Hello,

We rent light robot arms to packing and assembly workshops, and we need a new gearbox for their main joints. It is a compact, closed reduction gearbox, 80:1, with input and output on one axis. It comes without a motor, but ours must bolt straight on. We need 2,000 a year. Hirers compare our day rates, so we want a mid-priced unit, not a premium one.

The joint carries 15 kg on a 0.3 m arm. That is 44 N m while running, 96 N m at each start and stop, and 165 N m in an emergency stop. Hirers cause plenty of those. The output also sees a tilting moment of 81.9 N m. The motor averages 2,000 r/min, and we want 6,000 hours at 44 N m. Play at the output must stay under 1 arc minute, or the gripper misses small parts.

The robot frame has a 72 mm H7 bore, and six M5 threads on an 82 mm circle on its motor side. The gearbox goes in from that side. The arm link has a 14 mm spigot and six M6 screws on a 30 mm circle. The motor has a 57 mm square NEMA 23 face: 38.1 mm pilot, holes on a 47.14 mm square, and an 8 mm shaft, 21 mm long, with a 3 mm key. It gives 1 N m continuously and 2 N m at peak, and has its own shaft seal.

There is room for 105 mm in diameter behind the frame, and for 60 mm from the motor's face to the arm link. Without the motor, the gearbox may weigh 1.25 kg.

The arms work in dust and oil mist, in any position, and no grease may drip on the goods. Our depots change motors themselves, with hand tools.

Regards,
Fleet engineering

## Design

**What an emergency stop asks of a 72 mm bore**

The worst torque is 165 N m. The arm link takes it on a 30 mm circle and the frame on an 82 mm circle. Everything ahead of the frame must pass its 72 mm bore, so that bore sets the size of the gears. At 75 % efficiency, an estimate, the motor must give 44 / (80 × 0.75) = 0.73 N m running and 96 / 60 = 1.6 N m at starts. It has 1 and 2.

**Why a flexing cup and not planets**

A two-stage planetary gearbox is the obvious rival. One arc minute at a planet carrier of 25 mm radius is 0.00029 × 25 = 0.007 mm. Two meshes and the planet bearings of the last stage would share that, and the first stage adds its own play. Every planet would need matching.

A strain wave gear does 80:1 in one mesh. An oval cam presses a thin cup of 160 teeth into a fixed ring of 162 at two opposite zones, and each cam turn moves the cup back two teeth. The flank clearance of 0.003 mm at 25.4 mm radius is 24 arc seconds. Machining alone won't hold that, so ring, cup and cam are measured and matched as a set.

A hat-shaped wheel, with its flange turned outward, would give a wide hollow centre. Its screws and the output bearing would have to lie between the 58 mm room round the flexing wall and the 72 mm bore, which is 7 mm a side. A cup turns its screws inward and fits.

**A wall that bends twice a turn**

The cup is 42CrMo4 at 40 HRC. Bending stress grows with thickness and torque stress falls with it, so the wall is a compromise at 0.3 mm. At 165 N m its shear is 165,000 / (2π × 24.7² × 0.3) = 143 MPa. Under the teeth the rim is 0.56 mm thick, and the cam's 0.28 mm lift bends it to 210,000 × 0.28 × 3 × 0.28 / 24.8² = 80 MPa, before the notch effect of the roots.

The floor thickens from 0.35 mm at 42 mm diameter to 0.6 mm at the boss. That keeps its shear near 165 MPa all the way in. At 0.35 mm throughout, it would reach 260 MPa at the boss's fillet.

The flexed cup opens like a cone, by 0.28 / 21.5 = 0.013 mm per mm. The teeth therefore fall 0.014 mm per mm toward the mouth over the outer part of their face, to bear along their width.

The cup is turned, hobbed, hardened and then ground thin. Steel grows in the quench: 0.05 % of 51 mm is 0.025 mm, eight times the flank clearance. The teeth are hobbed under size to allow for it.

**Getting 165 N m through the joints**

- Arm link: six M6 screws of class 12.9 at 16 kN grip 6 × 16,000 × 0.15 × 0.015 = 216 N m.
- Cup to output flange: six M5 screws at 12 kN on a 22 mm circle grip 119 N m. That covers 96 but not 165, so three 4 mm dowels take the rest, 46 / (3 × 0.0125) = 1.2 kN each.
- Frame: six M5 screws need 165 / (6 × 0.041 × 0.15) = 4.5 kN each; class 8.8 gives about 7 kN.

A hardened clamp plate spreads the cup screws' load and closes the centre bore against grease.

**One row of rollers for the tilting arm**

Two angular contact ball bearings would carry the tilt, but two thin rows take about 14 mm and need a clamp ring. The crossed rollers' inner collar is 9 mm long. The unit is already 54.5 mm over its screw heads, so 5 mm more and the clamp ring would break the 60 mm limit.

We use 36 rollers of 4 mm on a 47 mm circle. The tilting moment equals a load of 2 × 81.9 / 0.047 = 3.5 kN, against a static rating estimated at 8 kN. The inner ring is the output flange. The outer ring is split so that the rollers can go in, and a 58 mm register centres its halves. All three are 100Cr6, turned, hardened on the raceways and ground 0.003 mm under the rollers for preload.

**Teeth cut straight into the body**

A separate steel ring gear would need its own joint for 165 N m and another fit between teeth and bearing. We broach the teeth into the housing, which is ductile iron, sand-cast at this volume. The bore ahead of the teeth is 52.4 mm, so a broach for the 51.8 mm roots runs clear. The three pilots are then ground on a mandrel held in the teeth.

**Letting the motor centre the cam**

The C45 cam sits directly on the motor shaft, with a key for torque and two M3 set screws for thrust. These hold about 750 N against an estimated 165 N. A floating coupling would forgive a poor shaft, but it adds length and play.

The thin bearing on the cam is a stock one, 35.56 × 49.07 × 8 mm, with 0.02 mm of play. Its grip on the cam is 0.015 mm, because nearly all of the grip comes out of that play.

The motor bolts to an adapter ring of aluminium 6061-T6, turned from tube. In steel it would weigh about 180 g more and use up most or all of the mass margin. Its recess and motor register are bored in one pass. Two fits with 0.02 mm of play can put the motor about 0.02 mm off the axis, and its own run-out comes on top.

**Keeping the grease off the goods**

An FKM lip seal runs on the output flange. O-rings close the joints between bearing and housing and between housing and adapter, and sealant closes the bearing's split. The cup screws' holes run through to the output face, so thread lock seals them. The adapter has a groove for a 50 × 1.5 mm O-ring, which goes in with the motor. There are no cables or hoses; the motor's stay outside.

**Assembly, and a motor change at the depot**

1. Set the output flange in the rear ring, drop in the rollers crosswise, add the front ring and draw the halves together with four M2 screws from behind.
2. Press in the seal. Fit cup, dowels, clamp plate and cup screws.
3. Grease the teeth, slide this group into the housing and fit twelve M3 screws.
4. Put the adapter and the cam with its bearing on the motor, and turn the three into the cup as one.

To change a motor, take the load off the arm and prop it, then take out the six adapter screws and the six frame screws, which pass through the adapter too. Motor, adapter and cam come out together. Four M2.5 threads in the cam serve to pull it off the shaft.

**Check against the brief**

- Ratio 80:1: met.
- Motor torque: met at 0.73 and 1.6 N m, if the efficiency holds.
- 44 and 96 N m: the joints hold by calculation; the cup's fatigue is to be tested.
- 165 N m: the joints hold by calculation on dry faces, with 216 N m at the link and the dowels' help at the cup; teeth and cup are to be tested for as many stops as the fleet expects, a number it has still to give.
- Tilt of 81.9 N m: met by calculation as a static load, 3.5 kN against 8.
- 6,000 hours: missed unless the mean tilt is at most 63 N m, and then still to be tested. The cam bearing is estimated at about 7,000 hours. The output bearing, with a dynamic rating estimated at 5.2 kN, gets there only if the full tilt is occasional: under constant full tilt at 2,000 / 80 = 25 r/min it lasts (5.2 / 3.5)^(10/3) × 1,000,000 / (25 × 60) = 2,500 hours. For 6,000 hours, or 9 million turns, it then needs, before release, a rating of 3.5 × 9^0.3 = 6.8 kN, with larger rollers that cost length and mass, unless the fleet can confirm a mean tilt, weighted by the power 10/3 as the life is, of at most 81.9 × 5.2 / 6.8 = 63 N m. The cup is not shot-peened, so it needs an endurance run.
- Play under 1 arc minute: to be tested. The free play is 24 arc seconds by calculation, for matched sets only, but under 2 N m each way the lost motion is estimated at about 1 arc minute. That leaves no margin, so closer matching or a stiffer cup must bring it under 1 before release.
- Frame, link and motor interfaces: met. The frame gets a 71.98 mm pilot and six 5.5 mm holes on 82 mm; the link a 14 mm H7 bore and six M6 threads on 30 mm; the motor a 38.12 mm register, four M4 threads on a 47.14 mm square and an 8 mm bore with a 3 mm keyway.
- Diameter 105 mm: met, 93. Length 60 mm: met, 54.5 over the adapter's screw heads.
- Mass 1.25 kg: met on estimate, 1.04 to 1.10 kg.
- Dust, oil mist and drips, in any position: to be tested. The output seal has no separate dust lip and must get one first, and the back relies on the motor's shaft seal and its O-ring.
- Motor change with hand tools: possible, but not yet safe. The frame screws come out and the cup lets go of the ring once the cam is out, so the arm can drop on the fitter unless it is propped. Before release, the frame screws must hold the housing without the adapter and stay in, and the depots' instructions must have the load taken off and the arm propped first. The matched cam must be set on the new shaft, 1 mm off the floor of the adapter's recess.
- Mid price at 2,000 a year: not costed, which must be done before release. Matching and grinding are the main risks.

The model doesn't yet have the changes named above for the play, the output bearing, the output seal and the frame screws: it still has the 0.003 mm flank clearance and the 0.3 mm cup wall, the 4 mm rollers, a seal without a dust lip, and frame screws that pass through the adapter and come out with it.

One more question and one trade-off stay. The rigid cam needs a true-running motor shaft: the run-out it can bear must be worked out, and the fleet asked whether its motor keeps to that. A worn cup, ring or cam means a new gearbox, all but the adapter: the three are matched, and tight dowels tie the cup to the output flange and so to its bearing.

design.py (build123d, millimetres) builds the pieces and their assembly, and ends with product, the parts list, where each made piece names the folder of its shop programs. Its other words: bodies: what moves as one, the first standing still; joins: how the copies of a body hold; joints: a tree, each at 0 in the pose drawn; flexible: thin and springy; couples: gears, screws, belts and cables; order: each copy with the way it comes from, and how far; show: about six seconds of the product at work; stands: false if it is held, hung or bolted down; mounted: what a wall, door or bench holds; hosted: borne by the machine named in part_of; bends: pressed aside as the other moves; part_of: the larger machine; yearly: how many are made in a year; spec: the ratings, loads, sizes and flows of such a product; tools: tool points with their payload.

FILE: design.py
"""Size 20 cup-type strain wave reducer, 80:1: gear unit, wave generator and motor adapter, put together as they work.

Every piece is built about Z, with z = 0 on the back of the housing's flange and +Z toward the output.
The motor turns the oval cam. Through the flexible bearing the cam holds the cup's 160 teeth in the housing's 162 at two
opposite zones, so the cup goes back two teeth a turn, and takes the output flange with it on the crossed rollers.
The unit is packed with about 15 g of gear grease. The customer's motor, which needs a shaft seal of its own, closes its back.
"""

import math

from build123d import *


EDGE = 0.3  # usual edge break
FILLET_R = 0.5  # inside corners of hardened pieces
SEAM = 0.2  # edge break where two rings meet
LEAD = 0.5  # lead-in of pilots and bores
MOUTH = 0.2  # countersink of drilled and tapped holes, a side
POINT = 140  # of the carbide drills
PILOT_PLAY = 0.02  # comes off each ground pilot and spigot
PITCH = {2: 0.4, 2.5: 0.45, 3: 0.5, 4: 0.7, 5: 0.8, 6: 1}  # ISO coarse threads

# Gearing
RATIO = 80
CUP_TEETH = 2 * RATIO
RING_TEETH = CUP_TEETH + 2
MODULE, PRESSURE_ANGLE = 0.3, 20
SHIFT = 4.9  # the profile shift that brings the teeth out to the 50.8 pitch circle of size 20
WAVE = 0.28  # over the balls the cam pushes the cup's rim out so far on its long axis, and draws it in on the short one
MESH_Z = 6  # the teeth run from the cup's mouth to here
CUP_TIP_D = 51.18
# The cup opens like a cone from its floor. Its teeth fall by as much toward the mouth, so that they bear along their whole width.
TOOTH_TAPER, TOOTH_TAPER_Z = 0.014, 3  # on the radius, for each mm from here to the mouth
RING_TIP_D, RING_ROOT_D = 51.1, 51.8  # stub teeth: the round cup's mouth enters freely, and the rest follows with 0.04 of spring
# The ring's flanks are eased off toward the tips, where the cup's teeth come in 0.07 clear: six times the teeth's give at the momentary torque.
RING_EASING = {RING_TIP_D: 0.24, 51.22: 0.024, 51.34: 0, RING_ROOT_D: 0.008}  # on a gap's width, at each diameter
TOOTH_SWEEP = 0.014  # a tooth enters its gap on a curve, and needs so much more than its own width
BACKLASH = 0.003  # under 30 seconds of arc at the output; finer than the machines hold, so cup, ring and cam are measured and matched

# Housing, with the circular spline in its bore
FLANGE_D, FLANGE_T = 93, 8
MOUNT_PCD, MOUNT_N = 82, 6  # size 20 mounting face: six plain and six tapped holes in turn
MOUNT_HOLE_D, MOUNT_THREAD = 5.5, 5
PILOT_D, PILOT_Z, PILOT_ROOT_R = 72, 13, 0.5  # h7 register for the host's frame
NECK_D, SEAT_Z = 69.6, 20.5  # the output bearing sits on SEAT_Z
REAR_PILOT_D, REAR_PILOT_H = 63, 3.5  # centres the adapter, and so the motor and the cam
SPIGOT_D, SPIGOT_H = 56, 4.5  # centres the output bearing, and guides it while the teeth slide in
THROAT_D = 52.4  # lets the cup's teeth and the broach through
RELIEF_D, RELIEF_Z = 58, 19.5  # grease room round the flexing wall
REAR_ORING_D, REAR_ORING_CORD = 67, 2
REAR_GROOVE_W, REAR_GROOVE_DEPTH = 2.7, 1.5

# Crossed roller output bearing
BEARING_D, BEARING_W = 70, 16.5
FACE_Z = SEAT_Z + BEARING_W
SPLIT_Z = 29.5  # the halves of the outer ring meet here, on ground faces with a film of flange sealant
REGISTER_D, REGISTER_H = 58, 2  # the rear half's spigot centres the front half; each is ground in one holding with its raceway
REGISTER_LEAD = 0.4  # clears the fillet at the spigot's root
RACE_Z = SPLIT_Z + REGISTER_H  # the rollers' plane
COLLAR_D, COLLAR_Z = 56.5, 41
ROLLER_PCD, ROLLER_N = 47, 36  # a full set, with less than one roller's room to spare
ROLLER_D, ROLLER_L = 4, 3.9
RACE_PRELOAD = 0.003  # the vees are ground so much under the rollers, and each bearing is gauged and gets the grade of roller that keeps it so
RING_GAP = 0.5  # from the rollers' circle to each ring
RACE_RELIEF_W = 1  # run-out of the wheel at the bottom of each vee
ORING_CORD, ORING_SEAT_W, ORING_SEAT_DEPTH = 1, 1.4, 0.75  # round the housing's spigot
RECESS_Z = 25.5  # the rear ring's recess clears the cup's bottom
SCREW_PCD, SCREW_PLACES, SCREW_GROUPS = 64, 16, 4  # every fourth place is left out
SCREW_D, SCREW_L, SCREW_HOLE_D = 3, 25, 3.4  # tightened to 2 N m
SCREW_TAP_DEPTH, SCREW_DRILL_DEPTH = 9.5, 10.5
JOIN_D, JOIN_L = 2, 10  # four screws keep the halves together, from behind
JOIN_HOLE_D, JOIN_BORE_D, JOIN_BORE_DEPTH = 2.4, 4.1, 2.5
JOIN_TAP_DEPTH, JOIN_DRILL_DEPTH = 4.3, 5.2

# Output flange, the bearing's inner ring
OUTPUT_D, OUTPUT_Z = 40, 42
OUTPUT_FACE_D, OUTPUT_STEP = 37, 0.5
TRACK_LEAD_D, TRACK_LEAD_ANGLE = 38.5, 30  # the chamfer that opens the seal's lip as it comes off its fitting sleeve
OUTPUT_BACK_Z, SHOULDER_Z = 25.5, 34.5  # the two sides of the raceway's collar
OUTPUT_BORE_D = 14  # H7 register for the load
# Class 12.9 screws at 17 N m, 16 kN each, grip the load to 215 N m on dry faces (friction 0.15).
LOAD_PCD, LOAD_N, LOAD_THREAD = 30, 6, 6
LOAD_TAP_DEPTH, LOAD_DRILL_DEPTH = 8, 9.5
# The cup's class 12.9 screws at 10 N m, 12 kN each, grip it to 119 N m on degreased faces; tight dowels take what an emergency stop adds.
CUP_PCD, CUP_N, CUP_THREAD = 22, 6, 5  # half a step from the load's
CUP_SCREW_L, CUP_HOLE_D, CUP_CLEAR_DEPTH = 20, 5.3, 8.5
DOWEL_PCD, DOWEL_N, DOWEL_D, DOWEL_L, DOWEL_LEAD = 25, 3, 4, 8, 0.63
DOWEL_HOLE_D = DOWEL_D - 0.01  # ground in line through cup and flange, which stay a marked pair; the m6 pins are tight in both
DOWEL_DEPTH, DOWEL_FIT_DEPTH, DOWEL_DRILL_DEPTH, DOWEL_DRILL_D = 5.1, 4.9, 5.4, 3.8  # in the flange, where each pin's lead stops on the end of its seat

# Lip seal 40 x 52 x 6, drawn as it sits in its bore and on its shaft
SEAL_D, SEAL_W = 52, 6
SEAL_SEAT_DEPTH = SEAL_W + 0.3  # DIN 3760; the seal is pressed in flush
SEAL_FACE_D, SEAL_STEP = 45.5, 0.3  # the flat of its face ends here, a step lower inside the notches
NOTCH_PCD, NOTCH_N, NOTCH_L, NOTCH_W, NOTCH_DEPTH = 47.2, 9, 3, 0.8, 0.9

# Flexspline and its clamp plate
CUP_BORE_D, CUP_WALL = 49.07, 0.3
CUP_D = CUP_BORE_D + 2 * CUP_WALL
CUP_MOUTH_Z, CUP_MOUTH_D = -3, 49.9
TOOTH_LEAD, TOOTH_RUNOUT = 0.6, 1.5  # the teeth are bevelled at the mouth and fade into the wall
CUP_CORNER_R = 1.5  # inside, between wall and diaphragm
DIAPHRAGM_T, DIAPHRAGM_ROOT_T, TAPER_D = 0.35, 0.6, 42  # it thickens toward the boss, where the torque's shear is greatest
BOSS_D, BOSS_T, BOSS_FILLET_R = 32, 3, 1
BOSS_Z = OUTPUT_BACK_Z - BOSS_T  # the cup's floor
CLAMP_D, CLAMP_T, CLAMP_EDGE_R = 31.5, 2.5, 0.5
CLAMP_SPIGOT_L, CLAMP_BORE_D, CLAMP_BORE_DEPTH = 6, 9, 5.3  # the bore is blind, so that no grease leaves through the output

# Wave generator: flexible bearing 35.56 x 49.07 x 8 on the oval cam
FLEX_BORE_D, FLEX_W, FLEX_RING_T = 35.56, 8, 1.3
BALL_D, BALL_N = 4.76, 23
BALL_PCD = (FLEX_BORE_D + CUP_BORE_D) / 2
BALL_GROOVE_R, BALL_PLAY = 2.45, 0.01
CAGE_T, CAGE_POCKET_D, CAGE_MOUTH_W = 2.6, 4.9, 4.5
CAGE_TIP, CAGE_BACK = 1.6, 3.7  # each side of the balls' plane
CAM_Z, CAM_PRESS = -3, 0.015  # the cam's flat face, toward the motor; its grip in the inner ring: an m5 seat, paired by gauge with its bearing so that the balls stay free
BALL_Z = CAM_Z + FLEX_W / 2
LIP_D, LIP_T = 41.5, 0.8  # stops the inner ring and keeps the cage in
HUB_D, HUB_H = 16, 6
LIP_Z, HUB_Z = CAM_Z + FLEX_W, CAM_Z + FLEX_W + LIP_T
SHAFT_D, KEY_W, KEYWAY_R = 8, 3, 5.5  # H7 bore and JS9 keyway for an 8 mm motor shaft with a DIN 6885 key 3 x 3
PULLER_PCD, PULLER_N, PULLER_THREAD, PULLER_ANGLE = 25, 4, 2.5, 10
SET_D, SET_L, SET_ANGLES = 3, 4, (135, 225)  # across from the keyway; at 0.9 N m they hold about 750 N against 165 N of thrust
SET_Z = HUB_Z + 2.2  # a 4 mm bit passes over the lip, and a shaft 21 long still reaches them
TOOTH_REACH = WAVE * (BOSS_Z - TOOTH_TAPER_Z) / (BOSS_Z - BALL_Z)  # how far the cam lifts the teeth where their taper begins

# Motor adapter
ADAPTER_D, ADAPTER_T, ADAPTER_RECESS_DEPTH, ADAPTER_BORE_D = 91, 7.5, 4, 44
ADAPTER_RECESS_R = 1
ADAPTER_BOSS_D, ADAPTER_BOSS_W, ADAPTER_BOSS_H = 76, 57, 4  # square like the motor, so that every screw head on the rim has room
MOTOR_Z = -ADAPTER_T - ADAPTER_BOSS_H  # so that a stock shaft reaches the set screws
ADAPTER_N, ADAPTER_HOLE_D, ADAPTER_THREAD = 12, 5.3, 4
ADAPTER_SCREW_L = 14
MOTOR_PILOT_D, MOTOR_SQUARE, MOTOR_N = 38.1, 47.14, 4  # face of a 57 mm (NEMA 23) motor with a shaft 8 x 21
MOTOR_THREAD, MOTOR_TAP_DEPTH, MOTOR_DRILL_DEPTH = 4, 6.1, 7.2  # for screws M4 x 10 through its 5 mm flange
MOTOR_REGISTER_D, MOTOR_REGISTER_T = MOTOR_PILOT_D + PILOT_PLAY, 2
MOTOR_GROOVE_D, MOTOR_GROOVE_W, MOTOR_GROOVE_DEPTH = 50, 2.1, 1.15  # for an O-ring 50 x 1.5, which the installer brings with the motor

HOUSING_ANGLE, OUTPUT_ANGLE, SEAL_ANGLE = 100, -7, -17
INPUT_ANGLE = -RATIO * OUTPUT_ANGLE  # puts the cam's long axis where tooth meets gap

UP = (Align.CENTER, Align.CENTER, Align.MIN)
DOWN = (Align.CENTER, Align.CENTER, Align.MAX)


def polar(pcd, angle):
    return pcd / 2 * math.cos(math.radians(angle)), pcd / 2 * math.sin(math.radians(angle))


def spaced(count, start=0):
    return [start + 360 * k / count for k in range(count)]


# Hole patterns, as (circle, angles)
SCREW_STEP = 360 / SCREW_PLACES
JOIN_HOLES = SCREW_PCD, spaced(SCREW_GROUPS, SCREW_STEP)
SCREW_HOLES = SCREW_PCD, [a + SCREW_STEP * k for a in JOIN_HOLES[1] for k in range(1, SCREW_PLACES // SCREW_GROUPS)]
MOUNT_PLAIN, MOUNT_TAPPED = (MOUNT_PCD, spaced(MOUNT_N)), (MOUNT_PCD, spaced(MOUNT_N, 180 / MOUNT_N))
ADAPTER_PLAIN, ADAPTER_TAPPED = (MOUNT_PCD, spaced(ADAPTER_N)), (MOUNT_PCD, spaced(ADAPTER_N, 180 / ADAPTER_N))
LOAD_HOLES, CUP_HOLES = (LOAD_PCD, spaced(LOAD_N)), (CUP_PCD, spaced(CUP_N, 180 / CUP_N))
MOTOR_HOLES = MOTOR_SQUARE * math.sqrt(2), spaced(MOTOR_N, 180 / MOTOR_N)
DOWEL_HOLES = DOWEL_PCD, spaced(DOWEL_N)
PULLER_HOLES = PULLER_PCD, spaced(PULLER_N, PULLER_ANGLE)


def at(pattern, z, flipped=False):
    """The places of a hole pattern at height z; flipped ones look toward the motor."""
    return [Location((*polar(pattern[0], a), z), (180 * flipped, 0, 0)) for a in pattern[1]]


def contour(corners):
    """A closed half section with its corners broken, as (r, z, radius of the arc that leads there, + to the left, or 0).
    A corner is (diameter, z), (diameter, z, "C", chamfer) or (diameter, z, "R", radius)."""
    points, nodes = [Vector(c[0] / 2, c[1]) for c in corners], []
    for k, (here, corner) in enumerate(zip(points, corners)):
        kind, size = corner[2:] or ("", 0)
        back, on = (points[k - 1] - here).normalized(), (points[(k + 1) % len(points)] - here).normalized()
        leg = size / math.tan(math.radians(back.get_angle(on)) / 2) if kind == "R" else size
        nodes.append((*tuple(here + back * leg)[:2], 0))
        if kind:
            nodes.append((*tuple(here + on * leg)[:2], math.copysign(size, on.cross(back).Z) * (kind == "R")))
    return nodes


def half_section(corners):
    """The sketch that a turned piece is revolved from."""
    nodes = contour(corners)
    with BuildSketch(Plane.XZ) as sketch:
        with BuildLine():
            for start, end in zip([nodes[-1], *nodes], nodes):
                if end[2]:
                    RadiusArc(start[:2], end[:2], -end[2])
                else:
                    Line(start[:2], end[:2])
        make_face()
    return sketch.sketch


def point_length(d):
    return d / 2 / math.tan(math.radians(POINT / 2))


def blind_hole(d, depth, drill_d, drill_depth, mouth=MOUTH):
    """The room of a tapped or fitted blind hole that goes down from z = 0, with countersink, drilled end and point."""
    top = [(d + 2 * mouth, 0), (d, -mouth)] if mouth else [(d, 0)]
    with BuildPart() as hole:
        revolve(half_section([(0, 0), *top, (d, -depth), (drill_d, -depth), (drill_d, -drill_depth), (0, -drill_depth - point_length(drill_d))]), Axis.Z)
    return hole.part


def tapped_hole(d, depth, drill_depth, mouth=MOUTH):
    return blind_hole(d, depth, d - PITCH[d], drill_depth, mouth)


def sunk_hole(d, depth=None):
    CounterSinkHole(d / 2, d / 2 + MOUTH, depth, 90)


def groove_section(bore, width, z, depth):
    """The half section of an O-ring's groove in a face that looks toward the motor."""
    return half_section([(bore, z), (bore + 2 * width, z), (bore + 2 * width, z + depth), (bore, z + depth)])


def tooth_width(d, shift=SHIFT):
    """Thickness of the cup's involute tooth at diameter d, without backlash."""
    hob = math.radians(PRESSURE_ANGLE)
    flank = math.acos(MODULE * CUP_TEETH * math.cos(hob) / d)
    return d * ((math.pi / 2 + 2 * shift * math.tan(hob)) / CUP_TEETH + math.tan(hob) - hob - math.tan(flank) + flank)


def tooth_drop(z):
    """How much lower the cup's teeth stand at height z."""
    return TOOTH_TAPER * max(TOOTH_TAPER_Z - z, 0)


def tooth_shift(z):
    return SHIFT - tooth_drop(z) / MODULE


def tooth_outline(count, flank):
    """Corners of a toothed circle with a gap on +X, from a tooth's (diameter, width) going outward. Over so small a height the involute is straight."""
    return [polar(d, a + side * math.degrees(width / d)) for a in spaced(count, 180 / count) for side in (-1, 1) for d, width in flank[::-side]]


def cup_teeth(z):
    """The section that the hob leaves at height z, with its tips a little beyond the blank."""
    shift = tooth_shift(z)
    root_d, tip_d = MODULE * (CUP_TEETH + 2 * shift - 2.5), CUP_TIP_D - 2 * tooth_drop(z) + 0.1
    with BuildSketch(Plane.XY.offset(z)) as teeth:
        Polygon(*tooth_outline(CUP_TEETH, [(d, tooth_width(d, shift) - BACKLASH) for d in (root_d, tip_d)]), align=None)
    return teeth.sketch


def oval(d, z):
    """A circle of diameter d as the cam shapes it, with its long axis along X."""
    with BuildSketch(Plane.XY.offset(z)) as shape:
        Ellipse(d / 2 + WAVE, d / 2 - WAVE)
    return shape.sketch


# Each gap of the ring has the shape of a tooth of the cup on the cam's long axis, eased off.
RING_GAPS = tooth_outline(RING_TEETH, [(d, tooth_width(d - 2 * TOOTH_REACH) + TOOTH_SWEEP + easing) for d, easing in RING_EASING.items()])
HOUSING_SECTION = {
    "mouth": (RING_TIP_D, -REAR_PILOT_H, "C", LEAD),
    "rear pilot": (REAR_PILOT_D - PILOT_PLAY, -REAR_PILOT_H, "C", LEAD),
    "rear pilot root": (REAR_PILOT_D - PILOT_PLAY, 0),
    "flange back": (FLANGE_D, 0, "C", EDGE),
    "flange front": (FLANGE_D, FLANGE_T, "C", EDGE),
    "pilot root": (PILOT_D - PILOT_PLAY, FLANGE_T, "R", PILOT_ROOT_R),
    "pilot": (PILOT_D - PILOT_PLAY, PILOT_Z),
    "neck": (NECK_D, PILOT_Z + (PILOT_D - NECK_D) / 2),
    "seat": (NECK_D, SEAT_Z, "C", SEAM),
    "spigot root": (SPIGOT_D - PILOT_PLAY, SEAT_Z),
    "spigot": (SPIGOT_D - PILOT_PLAY, SEAT_Z + SPIGOT_H, "C", EDGE),
    "throat": (THROAT_D, SEAT_Z + SPIGOT_H, "C", EDGE),
    "throat end": (THROAT_D, RELIEF_Z),
    "relief front": (RELIEF_D, RELIEF_Z - (RELIEF_D - THROAT_D) / 2),
    "relief back": (RELIEF_D, MESH_Z + (RELIEF_D - RING_TIP_D) / 2),
    "teeth": (RING_TIP_D, MESH_Z),
}


def make_housing():
    tapped = tapped_hole(SCREW_D, SCREW_TAP_DEPTH, SCREW_DRILL_DEPTH)
    with BuildPart() as housing:
        revolve(half_section([*HOUSING_SECTION.values()]), Axis.Z)
        revolve(groove_section(REAR_ORING_D, REAR_GROOVE_W, 0, REAR_GROOVE_DEPTH), Axis.Z, mode=Mode.SUBTRACT)
        for pattern, d in ((MOUNT_PLAIN, MOUNT_HOLE_D), (MOUNT_TAPPED, MOUNT_THREAD)):
            with Locations(*at(pattern, FLANGE_T), *at(pattern, 0, True)):
                sunk_hole(d, FLANGE_T)
        with Locations(*at(SCREW_HOLES, SEAT_Z)):
            add(tapped, mode=Mode.SUBTRACT)
        with BuildSketch(Plane.XY.offset(-REAR_PILOT_H)):  # circular spline
            Polygon(*RING_GAPS, align=None)
        extrude(amount=REAR_PILOT_H + RELIEF_Z, mode=Mode.SUBTRACT)
    return housing.part


RACE_DEPTH = (ROLLER_D - RACE_PRELOAD) / math.sqrt(2)  # from the rollers' circle to the point of each vee
RACE_SPAN = RACE_DEPTH - RING_GAP  # half the width of a vee at the ring's face
RACE_FOOT = RACE_DEPTH - RACE_RELIEF_W / 2  # where its flanks run into the relief
RING_BORE_D, RACE_COLLAR_D = ROLLER_PCD + 2 * RING_GAP, ROLLER_PCD - 2 * RING_GAP
REAR_RING_SECTION = {
    "seat": (SPIGOT_D + 2 * ORING_SEAT_W, SEAT_Z),
    "back": (BEARING_D, SEAT_Z, "C", SEAM),
    "split": (BEARING_D, SPLIT_Z, "C", SEAM),
    "spigot root": (REGISTER_D - PILOT_PLAY, SPLIT_Z, "R", FILLET_R),
    "spigot": (REGISTER_D - PILOT_PLAY, RACE_Z, "C", SEAM),
    "relief": (ROLLER_PCD + 2 * RACE_DEPTH, RACE_Z),
    "relief foot": (ROLLER_PCD + 2 * RACE_DEPTH, RACE_Z - RACE_RELIEF_W / 2),
    "race foot": (ROLLER_PCD + 2 * RACE_FOOT, RACE_Z - RACE_RELIEF_W / 2),
    "race": (RING_BORE_D, RACE_Z - RACE_SPAN),
    "bore": (RING_BORE_D, RECESS_Z, "C", EDGE),
    "recess": (SPIGOT_D, RECESS_Z, "R", FILLET_R),
    "register": (SPIGOT_D, SEAT_Z + ORING_SEAT_DEPTH, "C", SEAM),
    "o-ring": (SPIGOT_D + 2 * ORING_SEAT_W, SEAT_Z + ORING_SEAT_DEPTH),
}


def make_rear_ring():
    with BuildPart() as ring:
        revolve(half_section([*REAR_RING_SECTION.values()]), Axis.Z)
        with Locations(*at(SCREW_HOLES, SEAT_Z, True)):
            sunk_hole(SCREW_HOLE_D)
        with Locations(*at(JOIN_HOLES, SEAT_Z, True)):
            CounterBoreHole(JOIN_HOLE_D / 2, JOIN_BORE_D / 2, JOIN_BORE_DEPTH)
    return ring.part


FRONT_RING_SECTION = {
    "register mouth": (REGISTER_D, SPLIT_Z, "C", REGISTER_LEAD),
    "split": (BEARING_D, SPLIT_Z, "C", SEAM),
    "face": (BEARING_D, FACE_Z, "C", EDGE),
    "collar root": (COLLAR_D, FACE_Z, "R", FILLET_R),
    "collar": (COLLAR_D, COLLAR_Z, "C", EDGE),
    "seal mouth": (SEAL_D, COLLAR_Z, "C", LEAD),
    "seal seat": (SEAL_D, COLLAR_Z - SEAL_SEAT_DEPTH, "R", FILLET_R),
    "bore": (RING_BORE_D, COLLAR_Z - SEAL_SEAT_DEPTH),
    "race": (RING_BORE_D, RACE_Z + RACE_SPAN),
    "race foot": (ROLLER_PCD + 2 * RACE_FOOT, RACE_Z + RACE_RELIEF_W / 2),
    "register": (REGISTER_D, RACE_Z + RACE_RELIEF_W / 2, "R", FILLET_R),
}


def make_front_ring():
    tapped = tapped_hole(JOIN_D, JOIN_TAP_DEPTH, JOIN_DRILL_DEPTH)
    with BuildPart() as ring:
        revolve(half_section([*FRONT_RING_SECTION.values()]), Axis.Z)
        with Locations(*at(SCREW_HOLES, SPLIT_Z, True)):
            sunk_hole(SCREW_HOLE_D)
        with Locations(*at(JOIN_HOLES, SPLIT_Z, True)):
            add(tapped, mode=Mode.SUBTRACT)
    return ring.part


OUTPUT_SECTION = {
    "bore back": (OUTPUT_BORE_D, OUTPUT_BACK_Z, "C", EDGE),
    "back": (RACE_COLLAR_D, OUTPUT_BACK_Z, "C", EDGE),
    "rear race": (RACE_COLLAR_D, RACE_Z - RACE_SPAN),
    "rear foot": (ROLLER_PCD - 2 * RACE_FOOT, RACE_Z - RACE_RELIEF_W / 2),
    "rear relief": (ROLLER_PCD - 2 * RACE_DEPTH, RACE_Z - RACE_RELIEF_W / 2),
    "front relief": (ROLLER_PCD - 2 * RACE_DEPTH, RACE_Z + RACE_RELIEF_W / 2),
    "front foot": (ROLLER_PCD - 2 * RACE_FOOT, RACE_Z + RACE_RELIEF_W / 2),
    "front race": (RACE_COLLAR_D, RACE_Z + RACE_SPAN),
    "shoulder": (RACE_COLLAR_D, SHOULDER_Z, "C", EDGE),
    "track root": (OUTPUT_D, SHOULDER_Z, "R", FILLET_R),
    "track": (OUTPUT_D, OUTPUT_Z - OUTPUT_STEP - (OUTPUT_D - TRACK_LEAD_D) / 2 / math.tan(math.radians(TRACK_LEAD_ANGLE))),
    "lead-in": (TRACK_LEAD_D, OUTPUT_Z - OUTPUT_STEP),
    "step": (OUTPUT_FACE_D, OUTPUT_Z - OUTPUT_STEP),
    "face": (OUTPUT_FACE_D, OUTPUT_Z),
    "bore front": (OUTPUT_BORE_D, OUTPUT_Z, "C", EDGE),
}


def make_output_flange():
    tapped = tapped_hole(LOAD_THREAD, LOAD_TAP_DEPTH, LOAD_DRILL_DEPTH, mouth=0)
    seat = blind_hole(DOWEL_HOLE_D, DOWEL_FIT_DEPTH, DOWEL_DRILL_D, DOWEL_DRILL_DEPTH)
    with BuildPart() as flange:
        revolve(half_section([*OUTPUT_SECTION.values()]), Axis.Z)
        with Locations(*at(LOAD_HOLES, OUTPUT_Z)):
            add(tapped, mode=Mode.SUBTRACT)
        with Locations(*at(CUP_HOLES, OUTPUT_Z)):
            sunk_hole(CUP_THREAD)
        with Locations(*at(CUP_HOLES, OUTPUT_BACK_Z, True)):  # the screws stretch freely through the hard collar
            sunk_hole(CUP_HOLE_D, CUP_CLEAR_DEPTH)
        with Locations(*at(DOWEL_HOLES, OUTPUT_BACK_Z, True)):
            add(seat, mode=Mode.SUBTRACT)
    return flange.part


CUP_SECTION = {
    "mouth": (CUP_BORE_D, CUP_MOUTH_Z, "C", SEAM),
    "rim": (CUP_MOUTH_D, CUP_MOUTH_Z),
    "teeth start": (CUP_TIP_D - 2 * tooth_drop(CUP_MOUTH_Z + TOOTH_LEAD), CUP_MOUTH_Z + TOOTH_LEAD),
    "full teeth": (CUP_TIP_D, TOOTH_TAPER_Z),
    "teeth end": (CUP_TIP_D, MESH_Z),
    "wall": (CUP_D, MESH_Z + TOOTH_RUNOUT),
    "heel": (CUP_D, BOSS_Z + DIAPHRAGM_T, "R", CUP_CORNER_R + CUP_WALL),
    "taper": (TAPER_D, BOSS_Z + DIAPHRAGM_T),
    "boss root": (BOSS_D, BOSS_Z + DIAPHRAGM_ROOT_T, "R", BOSS_FILLET_R),
    "boss": (BOSS_D, OUTPUT_BACK_Z, "C", EDGE),
    "bore front": (OUTPUT_BORE_D, OUTPUT_BACK_Z),
    "bore back": (OUTPUT_BORE_D, BOSS_Z, "C", EDGE),
    "floor": (CUP_BORE_D, BOSS_Z, "R", CUP_CORNER_R),
}


def make_flexspline():
    """The cup as it is cut, round and unstrained. The wave generator is drawn WAVE into its rim, and springs it oval in use:
    the teeth then stand 0.29 deep in the ring's on the long axis, and pass at least 0.17 clear of them on the short one."""
    with BuildPart() as gaps:
        with Locations((0, 0, CUP_MOUTH_Z)):
            Cylinder(RELIEF_D / 2, MESH_Z + TOOTH_RUNOUT - CUP_MOUTH_Z, align=UP)
        loft([cup_teeth(z) for z in (CUP_MOUTH_Z, TOOTH_TAPER_Z, MESH_Z + TOOTH_RUNOUT)], ruled=True, mode=Mode.SUBTRACT)
    with BuildPart() as cup:
        revolve(half_section([*CUP_SECTION.values()]), Axis.Z)
        for pattern, d in ((CUP_HOLES, CUP_HOLE_D), (DOWEL_HOLES, DOWEL_HOLE_D)):
            with Locations(*at(pattern, OUTPUT_BACK_Z)):
                sunk_hole(d, BOSS_T)
        add(gaps.part, mode=Mode.SUBTRACT)
    return cup.part


CLAMP_SECTION = {
    "bore point": (0, BOSS_Z - CLAMP_T + CLAMP_BORE_DEPTH + point_length(CLAMP_BORE_D)),
    "bore end": (CLAMP_BORE_D, BOSS_Z - CLAMP_T + CLAMP_BORE_DEPTH),
    "bore back": (CLAMP_BORE_D, BOSS_Z - CLAMP_T, "C", EDGE),
    "back": (CLAMP_D, BOSS_Z - CLAMP_T, "C", EDGE),
    "edge": (CLAMP_D, BOSS_Z, "R", CLAMP_EDGE_R),
    "spigot root": (OUTPUT_BORE_D - PILOT_PLAY, BOSS_Z),
    "spigot": (OUTPUT_BORE_D - PILOT_PLAY, BOSS_Z + CLAMP_SPIGOT_L, "C", LEAD),
    "tip centre": (0, BOSS_Z + CLAMP_SPIGOT_L),
}


def make_clamp_plate():
    with BuildPart() as plate:
        revolve(half_section([*CLAMP_SECTION.values()]), Axis.Z)
        with Locations(*at(CUP_HOLES, BOSS_Z - CLAMP_T, True)):
            sunk_hole(CUP_HOLE_D, CLAMP_T)
    return plate.part


def radial(angle):
    """A place on the axis at the set screws' height, looking outward."""
    return Location((0, 0, SET_Z), (0, 0, angle)) * Rot(Y=90)


def make_cam():
    with BuildPart() as cam:
        extrude(oval(FLEX_BORE_D + CAM_PRESS, CAM_Z), FLEX_W)
        chamfer(cam.edges().sort_by(Axis.Z)[0], EDGE)
        with Locations((0, 0, LIP_Z)):
            Cylinder(LIP_D / 2, LIP_T, align=UP)
        chamfer(cam.edges().sort_by(Axis.Z)[-1], EDGE)
        with Locations((0, 0, HUB_Z)):
            Cylinder(HUB_D / 2, HUB_H, align=UP)
        chamfer(cam.edges().sort_by(Axis.Z)[-1], EDGE)
        with Locations(Location((0, 0, CAM_Z), (180, 0, 0)), (0, 0, HUB_Z + HUB_H)):
            CounterSinkHole(SHAFT_D / 2, SHAFT_D / 2 + EDGE, counter_sink_angle=90)
        with BuildSketch(Plane.XY.offset(CAM_Z)):
            Rectangle(KEYWAY_R, KEY_W, align=(Align.MIN, Align.CENTER))
        extrude(amount=HUB_Z + HUB_H - CAM_Z, mode=Mode.SUBTRACT)
        with Locations(*at(PULLER_HOLES, CAM_Z, True)):
            sunk_hole(PULLER_THREAD)
        with Locations(*map(radial, SET_ANGLES)):
            Cylinder(SET_D / 2, HUB_D / 2, align=UP, mode=Mode.SUBTRACT)
    return cam.part


ADAPTER_SECTION = {
    "bore back": (ADAPTER_BORE_D, MOTOR_Z + MOTOR_REGISTER_T),
    "register": (MOTOR_REGISTER_D, MOTOR_Z + MOTOR_REGISTER_T),
    "register mouth": (MOTOR_REGISTER_D, MOTOR_Z, "C", EDGE),
    "boss": (ADAPTER_BOSS_D, MOTOR_Z, "C", EDGE),
    "boss root": (ADAPTER_BOSS_D, -ADAPTER_T),
    "back": (ADAPTER_D, -ADAPTER_T, "C", EDGE),
    "front": (ADAPTER_D, 0, "C", EDGE),
    "recess mouth": (REAR_PILOT_D, 0, "C", EDGE),
    "recess": (REAR_PILOT_D, -ADAPTER_RECESS_DEPTH, "R", ADAPTER_RECESS_R),
    "bore front": (ADAPTER_BORE_D, -ADAPTER_RECESS_DEPTH, "C", EDGE),
}


def make_adapter():
    tapped = tapped_hole(MOTOR_THREAD, MOTOR_TAP_DEPTH, MOTOR_DRILL_DEPTH)
    with BuildPart() as adapter:
        revolve(half_section([*ADAPTER_SECTION.values()]), Axis.Z)
        for pattern, d in ((ADAPTER_PLAIN, ADAPTER_HOLE_D), (ADAPTER_TAPPED, ADAPTER_THREAD)):
            with Locations(*at(pattern, 0)):
                sunk_hole(d, ADAPTER_T)
        with BuildSketch(Plane.XY.offset(MOTOR_Z)):  # the boss's four flats
            Circle(ADAPTER_D / 2)
            Rectangle(ADAPTER_BOSS_W, ADAPTER_BOSS_W, mode=Mode.SUBTRACT)
        extrude(amount=ADAPTER_BOSS_H, mode=Mode.SUBTRACT)
        revolve(groove_section(MOTOR_GROOVE_D, MOTOR_GROOVE_W, MOTOR_Z, MOTOR_GROOVE_DEPTH), Axis.Z, mode=Mode.SUBTRACT)
        with Locations(*at(MOTOR_HOLES, MOTOR_Z, True)):
            add(tapped, mode=Mode.SUBTRACT)
    return adapter.part


def flexible_ring(inner_d):
    """A ring of the flexible bearing, oval as it sits on the cam, with the balls' groove."""
    groove_d = BALL_PCD + math.copysign(2 * BALL_GROOVE_R - BALL_D - BALL_PLAY, BALL_PCD - inner_d)
    track = oval(groove_d, BALL_Z).edge()
    with BuildPart() as ring:
        extrude(oval(inner_d + 2 * FLEX_RING_T, CAM_Z), FLEX_W)
        extrude(oval(inner_d, CAM_Z), FLEX_W, mode=Mode.SUBTRACT)
        chamfer(ring.edges().filter_by(GeomType.ELLIPSE), SEAM)
        with BuildSketch(Plane(track @ 0, z_dir=track % 0)):
            Circle(BALL_GROOVE_R)
        sweep(path=track, mode=Mode.SUBTRACT)
    return ring.part


def make_flex_inner_ring():
    return flexible_ring(FLEX_BORE_D)


def make_flex_outer_ring():
    return flexible_ring(CUP_BORE_D - 2 * FLEX_RING_T)


def ball_place(angle):
    a, b, t = BALL_PCD / 2 + WAVE, BALL_PCD / 2 - WAVE, math.radians(angle)
    return Pos(*polar(2 * a * b / math.hypot(b * math.cos(t), a * math.sin(t)), angle), BALL_Z)


def make_ball():
    with BuildPart() as ball:
        Sphere(BALL_D / 2)
    return ball.part


def make_cage():
    with BuildPart() as cage:
        with BuildSketch(Plane.XY.offset(BALL_Z - CAGE_TIP)):
            Circle((BALL_PCD + CAGE_T) / 2)
            Circle((BALL_PCD - CAGE_T) / 2, mode=Mode.SUBTRACT)
        extrude(amount=CAGE_TIP + CAGE_BACK)
        with Locations((0, 0, BALL_Z)), PolarLocations(BALL_PCD / 2, BALL_N):  # each pocket snaps over its ball
            Cylinder(CAGE_POCKET_D / 2, 2 * CAGE_T, rotation=(0, 90, 0), mode=Mode.SUBTRACT)
            Box(2 * CAGE_T, CAGE_MOUTH_W, CAGE_TIP, align=DOWN, mode=Mode.SUBTRACT)
    return cage.part


def make_seal():
    """Its face lies on z = 0, and the lip with its garter spring looks down toward the grease."""
    room = SEAL_D - OUTPUT_D
    case = [(SEAL_FACE_D, -SEAL_STEP), (NOTCH_PCD, -SEAL_STEP), (NOTCH_PCD, 0), (SEAL_D, 0, "C", LEAD), (SEAL_D, -SEAL_W, "C", LEAD)]
    inside = [(0.75, 1), (0.75, 0.3), (0.45, 0.3), (0.3, 0.5), (0.3, 0.88), (0.17, 0.88), (0, 0.68), (0.14, 0.45), (0.2, 0.17)]  # shares of room and width
    with BuildPart() as seal:
        revolve(half_section(case + [(OUTPUT_D + a * room, -b * SEAL_W) for a, b in inside]), Axis.Z)
        with Locations((0, 0, -0.68 * SEAL_W)):
            Torus((OUTPUT_D + 0.35 * room) / 2, 0.1 * SEAL_W)
        with PolarLocations(NOTCH_PCD / 2, NOTCH_N):
            Box(NOTCH_W, NOTCH_L, NOTCH_DEPTH, align=DOWN, mode=Mode.SUBTRACT)
    return seal.part


def o_ring(bore, cord):
    with BuildPart() as ring:
        Torus((bore + cord) / 2, cord / 2)
    return ring.part


def make_bearing_o_ring():
    return o_ring(SPIGOT_D, ORING_CORD)


def make_rear_o_ring():
    return o_ring(REAR_ORING_D, REAR_ORING_CORD)


def make_roller():
    with BuildPart() as roller:
        Cylinder(ROLLER_D / 2, ROLLER_L)
        chamfer(roller.edges().filter_by(GeomType.CIRCLE), EDGE)
    return roller.part


def make_dowel():
    with BuildPart() as pin:
        with Locations((0, 0, DOWEL_LEAD)):
            Cylinder(DOWEL_D / 2, DOWEL_L - DOWEL_LEAD, align=UP)
        fillet(pin.edges().sort_by(Axis.Z)[-1], 0.08 * DOWEL_D)  # the end that is struck
        Cone(DOWEL_D / 2 - DOWEL_LEAD * math.tan(math.radians(15)), DOWEL_D / 2, DOWEL_LEAD, align=UP)
    return pin.part


CAP_HEADS = {2: (3.8, 1.5), 3: (5.5, 2.5), 5: (8.5, 4)}  # ISO 4762: head diameter, key


def cap_screw(d, length):
    head, key = CAP_HEADS[d]
    with BuildPart() as screw:
        Cylinder(head / 2, d, align=UP)
        chamfer(screw.edges().sort_by(Axis.Z)[-1], 0.1 * d)
        Cylinder(d / 2, length, align=DOWN)
        chamfer(screw.edges().sort_by(Axis.Z)[0], 0.12 * d)
        with BuildSketch(Plane.XY.offset(d)):
            RegularPolygon(key / 2, 6, major_radius=False)
        extrude(amount=-0.55 * d, mode=Mode.SUBTRACT)
    return screw.part


def make_bearing_screw():
    return cap_screw(SCREW_D, SCREW_L)


def make_joining_screw():
    return cap_screw(JOIN_D, JOIN_L)


def make_cup_screw():
    return cap_screw(CUP_THREAD, CUP_SCREW_L)


def make_adapter_screw():
    return cap_screw(MOUNT_THREAD, ADAPTER_SCREW_L)


def make_set_screw():
    with BuildPart() as screw:
        Cylinder(SET_D / 2, SET_L, align=DOWN)
        chamfer(screw.edges().sort_by(Axis.Z)[0], 0.12 * SET_D)
        with BuildSketch():
            RegularPolygon(SET_D / 4, 6, major_radius=False)
        extrude(amount=-0.39 * SET_L, mode=Mode.SUBTRACT)
    return screw.part

AXIS_Z = FLANGE_D / 2
FIXED = Location((0, 0, AXIS_Z), (90, 0, HOUSING_ANGLE))
OUTPUT = FIXED * Rot(Z=OUTPUT_ANGLE)
INPUT = FIXED * Rot(Z=INPUT_ANGLE)

if __name__ == "__main__":
    bearing_screw, joining_screw, cup_screw, adapter_screw = make_bearing_screw(), make_joining_screw(), make_cup_screw(), make_adapter_screw()
    set_screw, roller, ball, dowel = make_set_screw(), make_roller(), make_ball(), make_dowel()
    assembly = Compound(children=[
        FIXED * make_housing(),  # Housing-1
        FIXED * make_rear_ring(),  # Rear outer ring-1
        FIXED * make_front_ring(),  # Front outer ring-1
        *[FIXED * place * bearing_screw for place in at(SCREW_HOLES, FACE_Z)],  # Bearing screw
        *[FIXED * place * joining_screw for place in at(JOIN_HOLES, SEAT_Z + JOIN_BORE_DEPTH, True)],  # Joining screw
        FIXED * Location((0, 0, COLLAR_Z), (0, 0, SEAL_ANGLE)) * make_seal(),  # Lip seal-1
        FIXED * Pos(Z=SEAT_Z + ORING_SEAT_DEPTH / 2) * make_bearing_o_ring(),  # Bearing O-ring-1
        *[FIXED * Rot(Z=a) * Location((ROLLER_PCD / 2, 0, RACE_Z), (0, 45 * (-1) ** k, 0)) * roller for k, a in enumerate(spaced(ROLLER_N))],  # Roller
        OUTPUT * make_output_flange(),  # Output flange-1
        OUTPUT * make_flexspline(),  # Flexspline-1
        OUTPUT * make_clamp_plate(),  # Clamp plate-1
        *[OUTPUT * place * cup_screw for place in at(CUP_HOLES, BOSS_Z - CLAMP_T, True)],  # Cup screw
        *[OUTPUT * place * dowel for place in at(DOWEL_HOLES, OUTPUT_BACK_Z + DOWEL_DEPTH, True)],  # Dowel
        INPUT * make_cam(),  # Cam-1
        *[INPUT * radial(a) * Pos(Z=SHAFT_D / 2 + SET_L) * set_screw for a in SET_ANGLES],  # Set screw
        INPUT * make_flex_inner_ring(),  # Flexible bearing inner ring-1
        INPUT * make_flex_outer_ring(),  # Flexible bearing outer ring-1
        INPUT * make_cage(),  # Flexible bearing cage-1
        *[INPUT * ball_place(a) * ball for a in spaced(BALL_N)],  # Flexible bearing ball
        FIXED * Pos(Z=REAR_GROOVE_DEPTH / 2) * make_rear_o_ring(),  # Rear O-ring-1
        FIXED * make_adapter(),  # Adapter-1
        *[FIXED * place * adapter_screw for place in at(MOUNT_TAPPED, -ADAPTER_T, True)],  # Adapter screw
    ])


def copies(name, count):
    return [f"{name}-{k + 1}" for k in range(count)]


def outward(angle, forward=0):
    x, z = polar(2, HOUSING_ANGLE + angle)
    return [x, -forward, z]


FRONT, BACK = [0, -1, 0], [0, 1, 0]
RATED_NM, PEAK_NM, MOMENTARY_NM = 44, 96, 165  # output torque: running, at start and stop, in an emergency stop
TILT_NM, EFFICIENCY = 81.9, 0.75  # moment on the output bearing; the efficiency is an estimate
UNIT_GRAMS, ADAPTER_GRAMS = 910, 130
FLEX_BEARING = f"flexible ball bearing {FLEX_BORE_D} x {CUP_BORE_D} x {FLEX_W} for a size 20 wave generator, radial play {2 * BALL_PLAY}"
FLEX_COPIES = ["Flexible bearing inner ring-1", "Flexible bearing outer ring-1", "Flexible bearing cage-1", *copies("Flexible bearing ball", BALL_N)]
SET_SCREWS, DOWELS, CUP_SCREWS = copies("Set screw", len(SET_ANGLES)), copies("Dowel", DOWEL_N), copies("Cup screw", CUP_N)

product = {
    "name": f"Strain wave reducer, size 20, {RATIO}:1",
    "yearly": 2000,
    "pieces": {
        # The iron is pearlitic, EN-GJS-800-2 at about 30 HRC, for the sake of the ring's teeth
        "Housing": {"folder": "housing", "material": "ductile iron", "finish": "blackened steel"},
        "Rear outer ring": {"folder": "rear_ring", "material": "bearing steel 100Cr6", "finish": "blackened steel"},
        "Front outer ring": {"folder": "front_ring", "material": "bearing steel 100Cr6", "finish": "blackened steel"},
        "Output flange": {"folder": "output_flange", "material": "bearing steel 100Cr6", "finish": "blackened steel"},
        "Flexspline": {"folder": "flexspline", "material": "alloy steel 42CrMo4", "finish": "bright steel", "flexible": True},
        "Clamp plate": {"folder": "clamp_plate", "material": "alloy steel 42CrMo4", "finish": "bright steel"},
        "Cam": {"folder": "cam", "material": "steel C45", "finish": "bright steel"},
        "Adapter": {"folder": "adapter", "material": "aluminium 6061-T6", "finish": "aluminium"},
        "Bearing screw": {"bought": f"ISO4762 M{SCREW_D}x{SCREW_L}", "material": "alloy steel, class 12.9", "finish": "dark grey steel"},
        "Joining screw": {"bought": f"ISO4762 M{JOIN_D}x{JOIN_L}"},
        "Cup screw": {"bought": f"ISO4762 M{CUP_THREAD}x{CUP_SCREW_L}", "material": "alloy steel, class 12.9", "finish": "grey steel"},
        "Adapter screw": {"bought": f"ISO4762 M{MOUNT_THREAD}x{ADAPTER_SCREW_L}"},
        "Set screw": {"bought": f"ISO4026 M{SET_D}x{SET_L}"},
        "Dowel": {"bought": f"hardened dowel pin {DOWEL_D} m6 x {DOWEL_L}, steel, DIN 6325", "material": "hardened steel, 60 HRC", "finish": "ground steel", "grams": 0.78},
        "Roller": {"bought": f"cylindrical bearing roller {ROLLER_D} x {ROLLER_L}, grade G2, sorted in steps of 0.002 from -0.006 to +0.006", "material": "bearing steel, 62 HRC", "finish": "ground steel", "grams": 0.38},
        "Lip seal": {"bought": f"rotary shaft seal {OUTPUT_D} x {SEAL_D} x {SEAL_W}, type A, FKM", "material": "rubber FKM", "finish": "#b4735a rubber", "grams": 7},
        "Bearing O-ring": {"bought": f"ORING {SPIGOT_D}x{ORING_CORD}", "material": "rubber NBR"},
        "Rear O-ring": {"bought": f"ORING {REAR_ORING_D}x{REAR_ORING_CORD}", "material": "rubber NBR"},
        "Flexible bearing inner ring": {"bought": FLEX_BEARING, "material": "bearing steel", "finish": "ground steel", "grams": 8.8},
        "Flexible bearing outer ring": {"bought": FLEX_BEARING, "material": "bearing steel", "finish": "ground steel", "grams": 11.4},
        "Flexible bearing cage": {"bought": FLEX_BEARING, "material": "PA6-GF30", "finish": "#d8d8d2 plastic", "grams": 1.2},
        "Flexible bearing ball": {"bought": FLEX_BEARING, "material": "bearing steel", "finish": "chrome", "grams": 0.44},
    },
    "bodies": {
        "housing": ["Housing-1"],
        "output": ["Output flange-1", "Flexspline-1", "Clamp plate-1", *CUP_SCREWS, *DOWELS],
        "wave generator": ["Cam-1", *SET_SCREWS, *FLEX_COPIES],
    },
    # Every screw goes in with anaerobic thread lock, which also seals the cup screws' through holes; it is no join here
    "joins": [["Lip seal-1", "Front outer ring-1", "press"], ["Flexible bearing inner ring-1", "Cam-1", "press"],
              *[[dowel, piece, "press"] for dowel in DOWELS for piece in ("Output flange-1", "Flexspline-1")]],
    "joints": [
        # The motor's shaft and bearings centre the cam and take its thrust.
        {"name": "Input", "type": "hinge", "on": "housing", "moves": "wave generator", "at": [0, -BALL_Z, AXIS_Z], "axis": FRONT, "hosted": True},
        {"name": "output", "type": "hinge", "on": "housing", "moves": "output", "at": [0, -RACE_Z, AXIS_Z], "axis": FRONT},
    ],
    "couples": [{"follows": "output", "drive": "input", "ratio": (CUP_TEETH - RING_TEETH) / CUP_TEETH, "between": ["Flexspline-1", "Flexible bearing outer ring-1"]}],
    "bends": [["Flexspline-1", "Flexible bearing outer ring-1"]],
    "order": [
        {"put": ["Housing-1"]},
        {"put": ["Bearing O-ring-1"], "from": FRONT, "travel": 10},
        {"group": "output bearing", "steps": [
            # With the axis upright, the rear ring's flank and the flange's vee make a trough, and each roller drops into it from above.
            {"put": ["Rear outer ring-1"]},
            {"put": ["Output flange-1"], "from": FRONT, "travel": 20},
            *[{"put": [name], "from": outward(a, 1), "travel": 10} for name, a in zip(copies("Roller", ROLLER_N), spaced(ROLLER_N))],
            {"put": ["Front outer ring-1"], "from": FRONT, "travel": 20},
            {"put": copies("Joining screw", SCREW_GROUPS), "from": BACK, "travel": 15},
            {"put": ["Lip seal-1"], "from": FRONT, "travel": 15},
            {"put": ["Flexspline-1"], "from": BACK, "travel": 15},
            {"put": DOWELS, "from": BACK, "travel": 40},  # pressed from inside the cup, with the flange's face on the anvil
            {"put": ["Clamp plate-1"], "from": BACK, "travel": 40},
            {"put": CUP_SCREWS, "from": BACK, "travel": 50},
        ]},
        {"put": ["@output bearing"], "from": FRONT, "travel": 35},
        {"put": copies("Bearing screw", len(SCREW_HOLES[1])), "from": FRONT, "travel": 35},
        {"group": "wave generator", "steps": [
            {"put": ["Cam-1"]},
            {"put": FLEX_COPIES, "from": BACK, "travel": 15},
            *[{"put": [name], "from": outward(INPUT_ANGLE + a), "travel": 10} for name, a in zip(SET_SCREWS, SET_ANGLES)],
        ]},
        {"put": ["Rear O-ring-1"], "from": BACK, "travel": 10},
        # In truth the adapter goes on the motor, the cam is set on its shaft 1 mm off the recess's floor, and the three go in as one
        {"put": ["@wave generator"], "from": BACK, "travel": 25},
        {"put": ["Adapter-1"], "from": BACK, "travel": 20},
        {"put": copies("Adapter screw", MOUNT_N), "from": BACK, "travel": 25},
    ],
    "show": [{"move": {"input": 360}, "seconds": 1.5, "steady": True}, {"move": {"input": 180 * RATIO}, "seconds": 2.5}, {"move": {"input": 0}, "seconds": 2.5}],
    "stands": False,
    "mounted": ["Housing-1"],
    "part_of": "robot joint with its motor",
    "tools": [{"on": "Output flange-1", "at": [0, -OUTPUT_Z, AXIS_Z], "payload_kg": 15}],  # the rated torque on an arm of 0.3 m
    "spec": {
        "grams": UNIT_GRAMS + ADAPTER_GRAMS,
        "size": [FLANGE_D, None, FLANGE_D],
        "mates": [["Housing-1", f"PCD {MOUNT_PCD}"], ["Output flange-1", f"PCD {LOAD_PCD}"], ["Adapter-1", "NEMA 23"]],
        "work": [{"drive": "input", "by": "motor", "out": "output", "travel": 360 / RATIO, "newtons": 1000 * RATED_NM, "rated": round(1000 * RATED_NM / RATIO / EFFICIENCY)}],
        "loads": [{"joint": "output", "newton_metres": PEAK_NM}, {"joint": "output", "newton_metres": MOMENTARY_NM},
                  {"on": "Output flange-1", "newtons": 1000 * TILT_NM / 50, "way": [0, 0, -1], "at": [0, -RACE_Z - 50, AXIS_Z]}],
    },
}
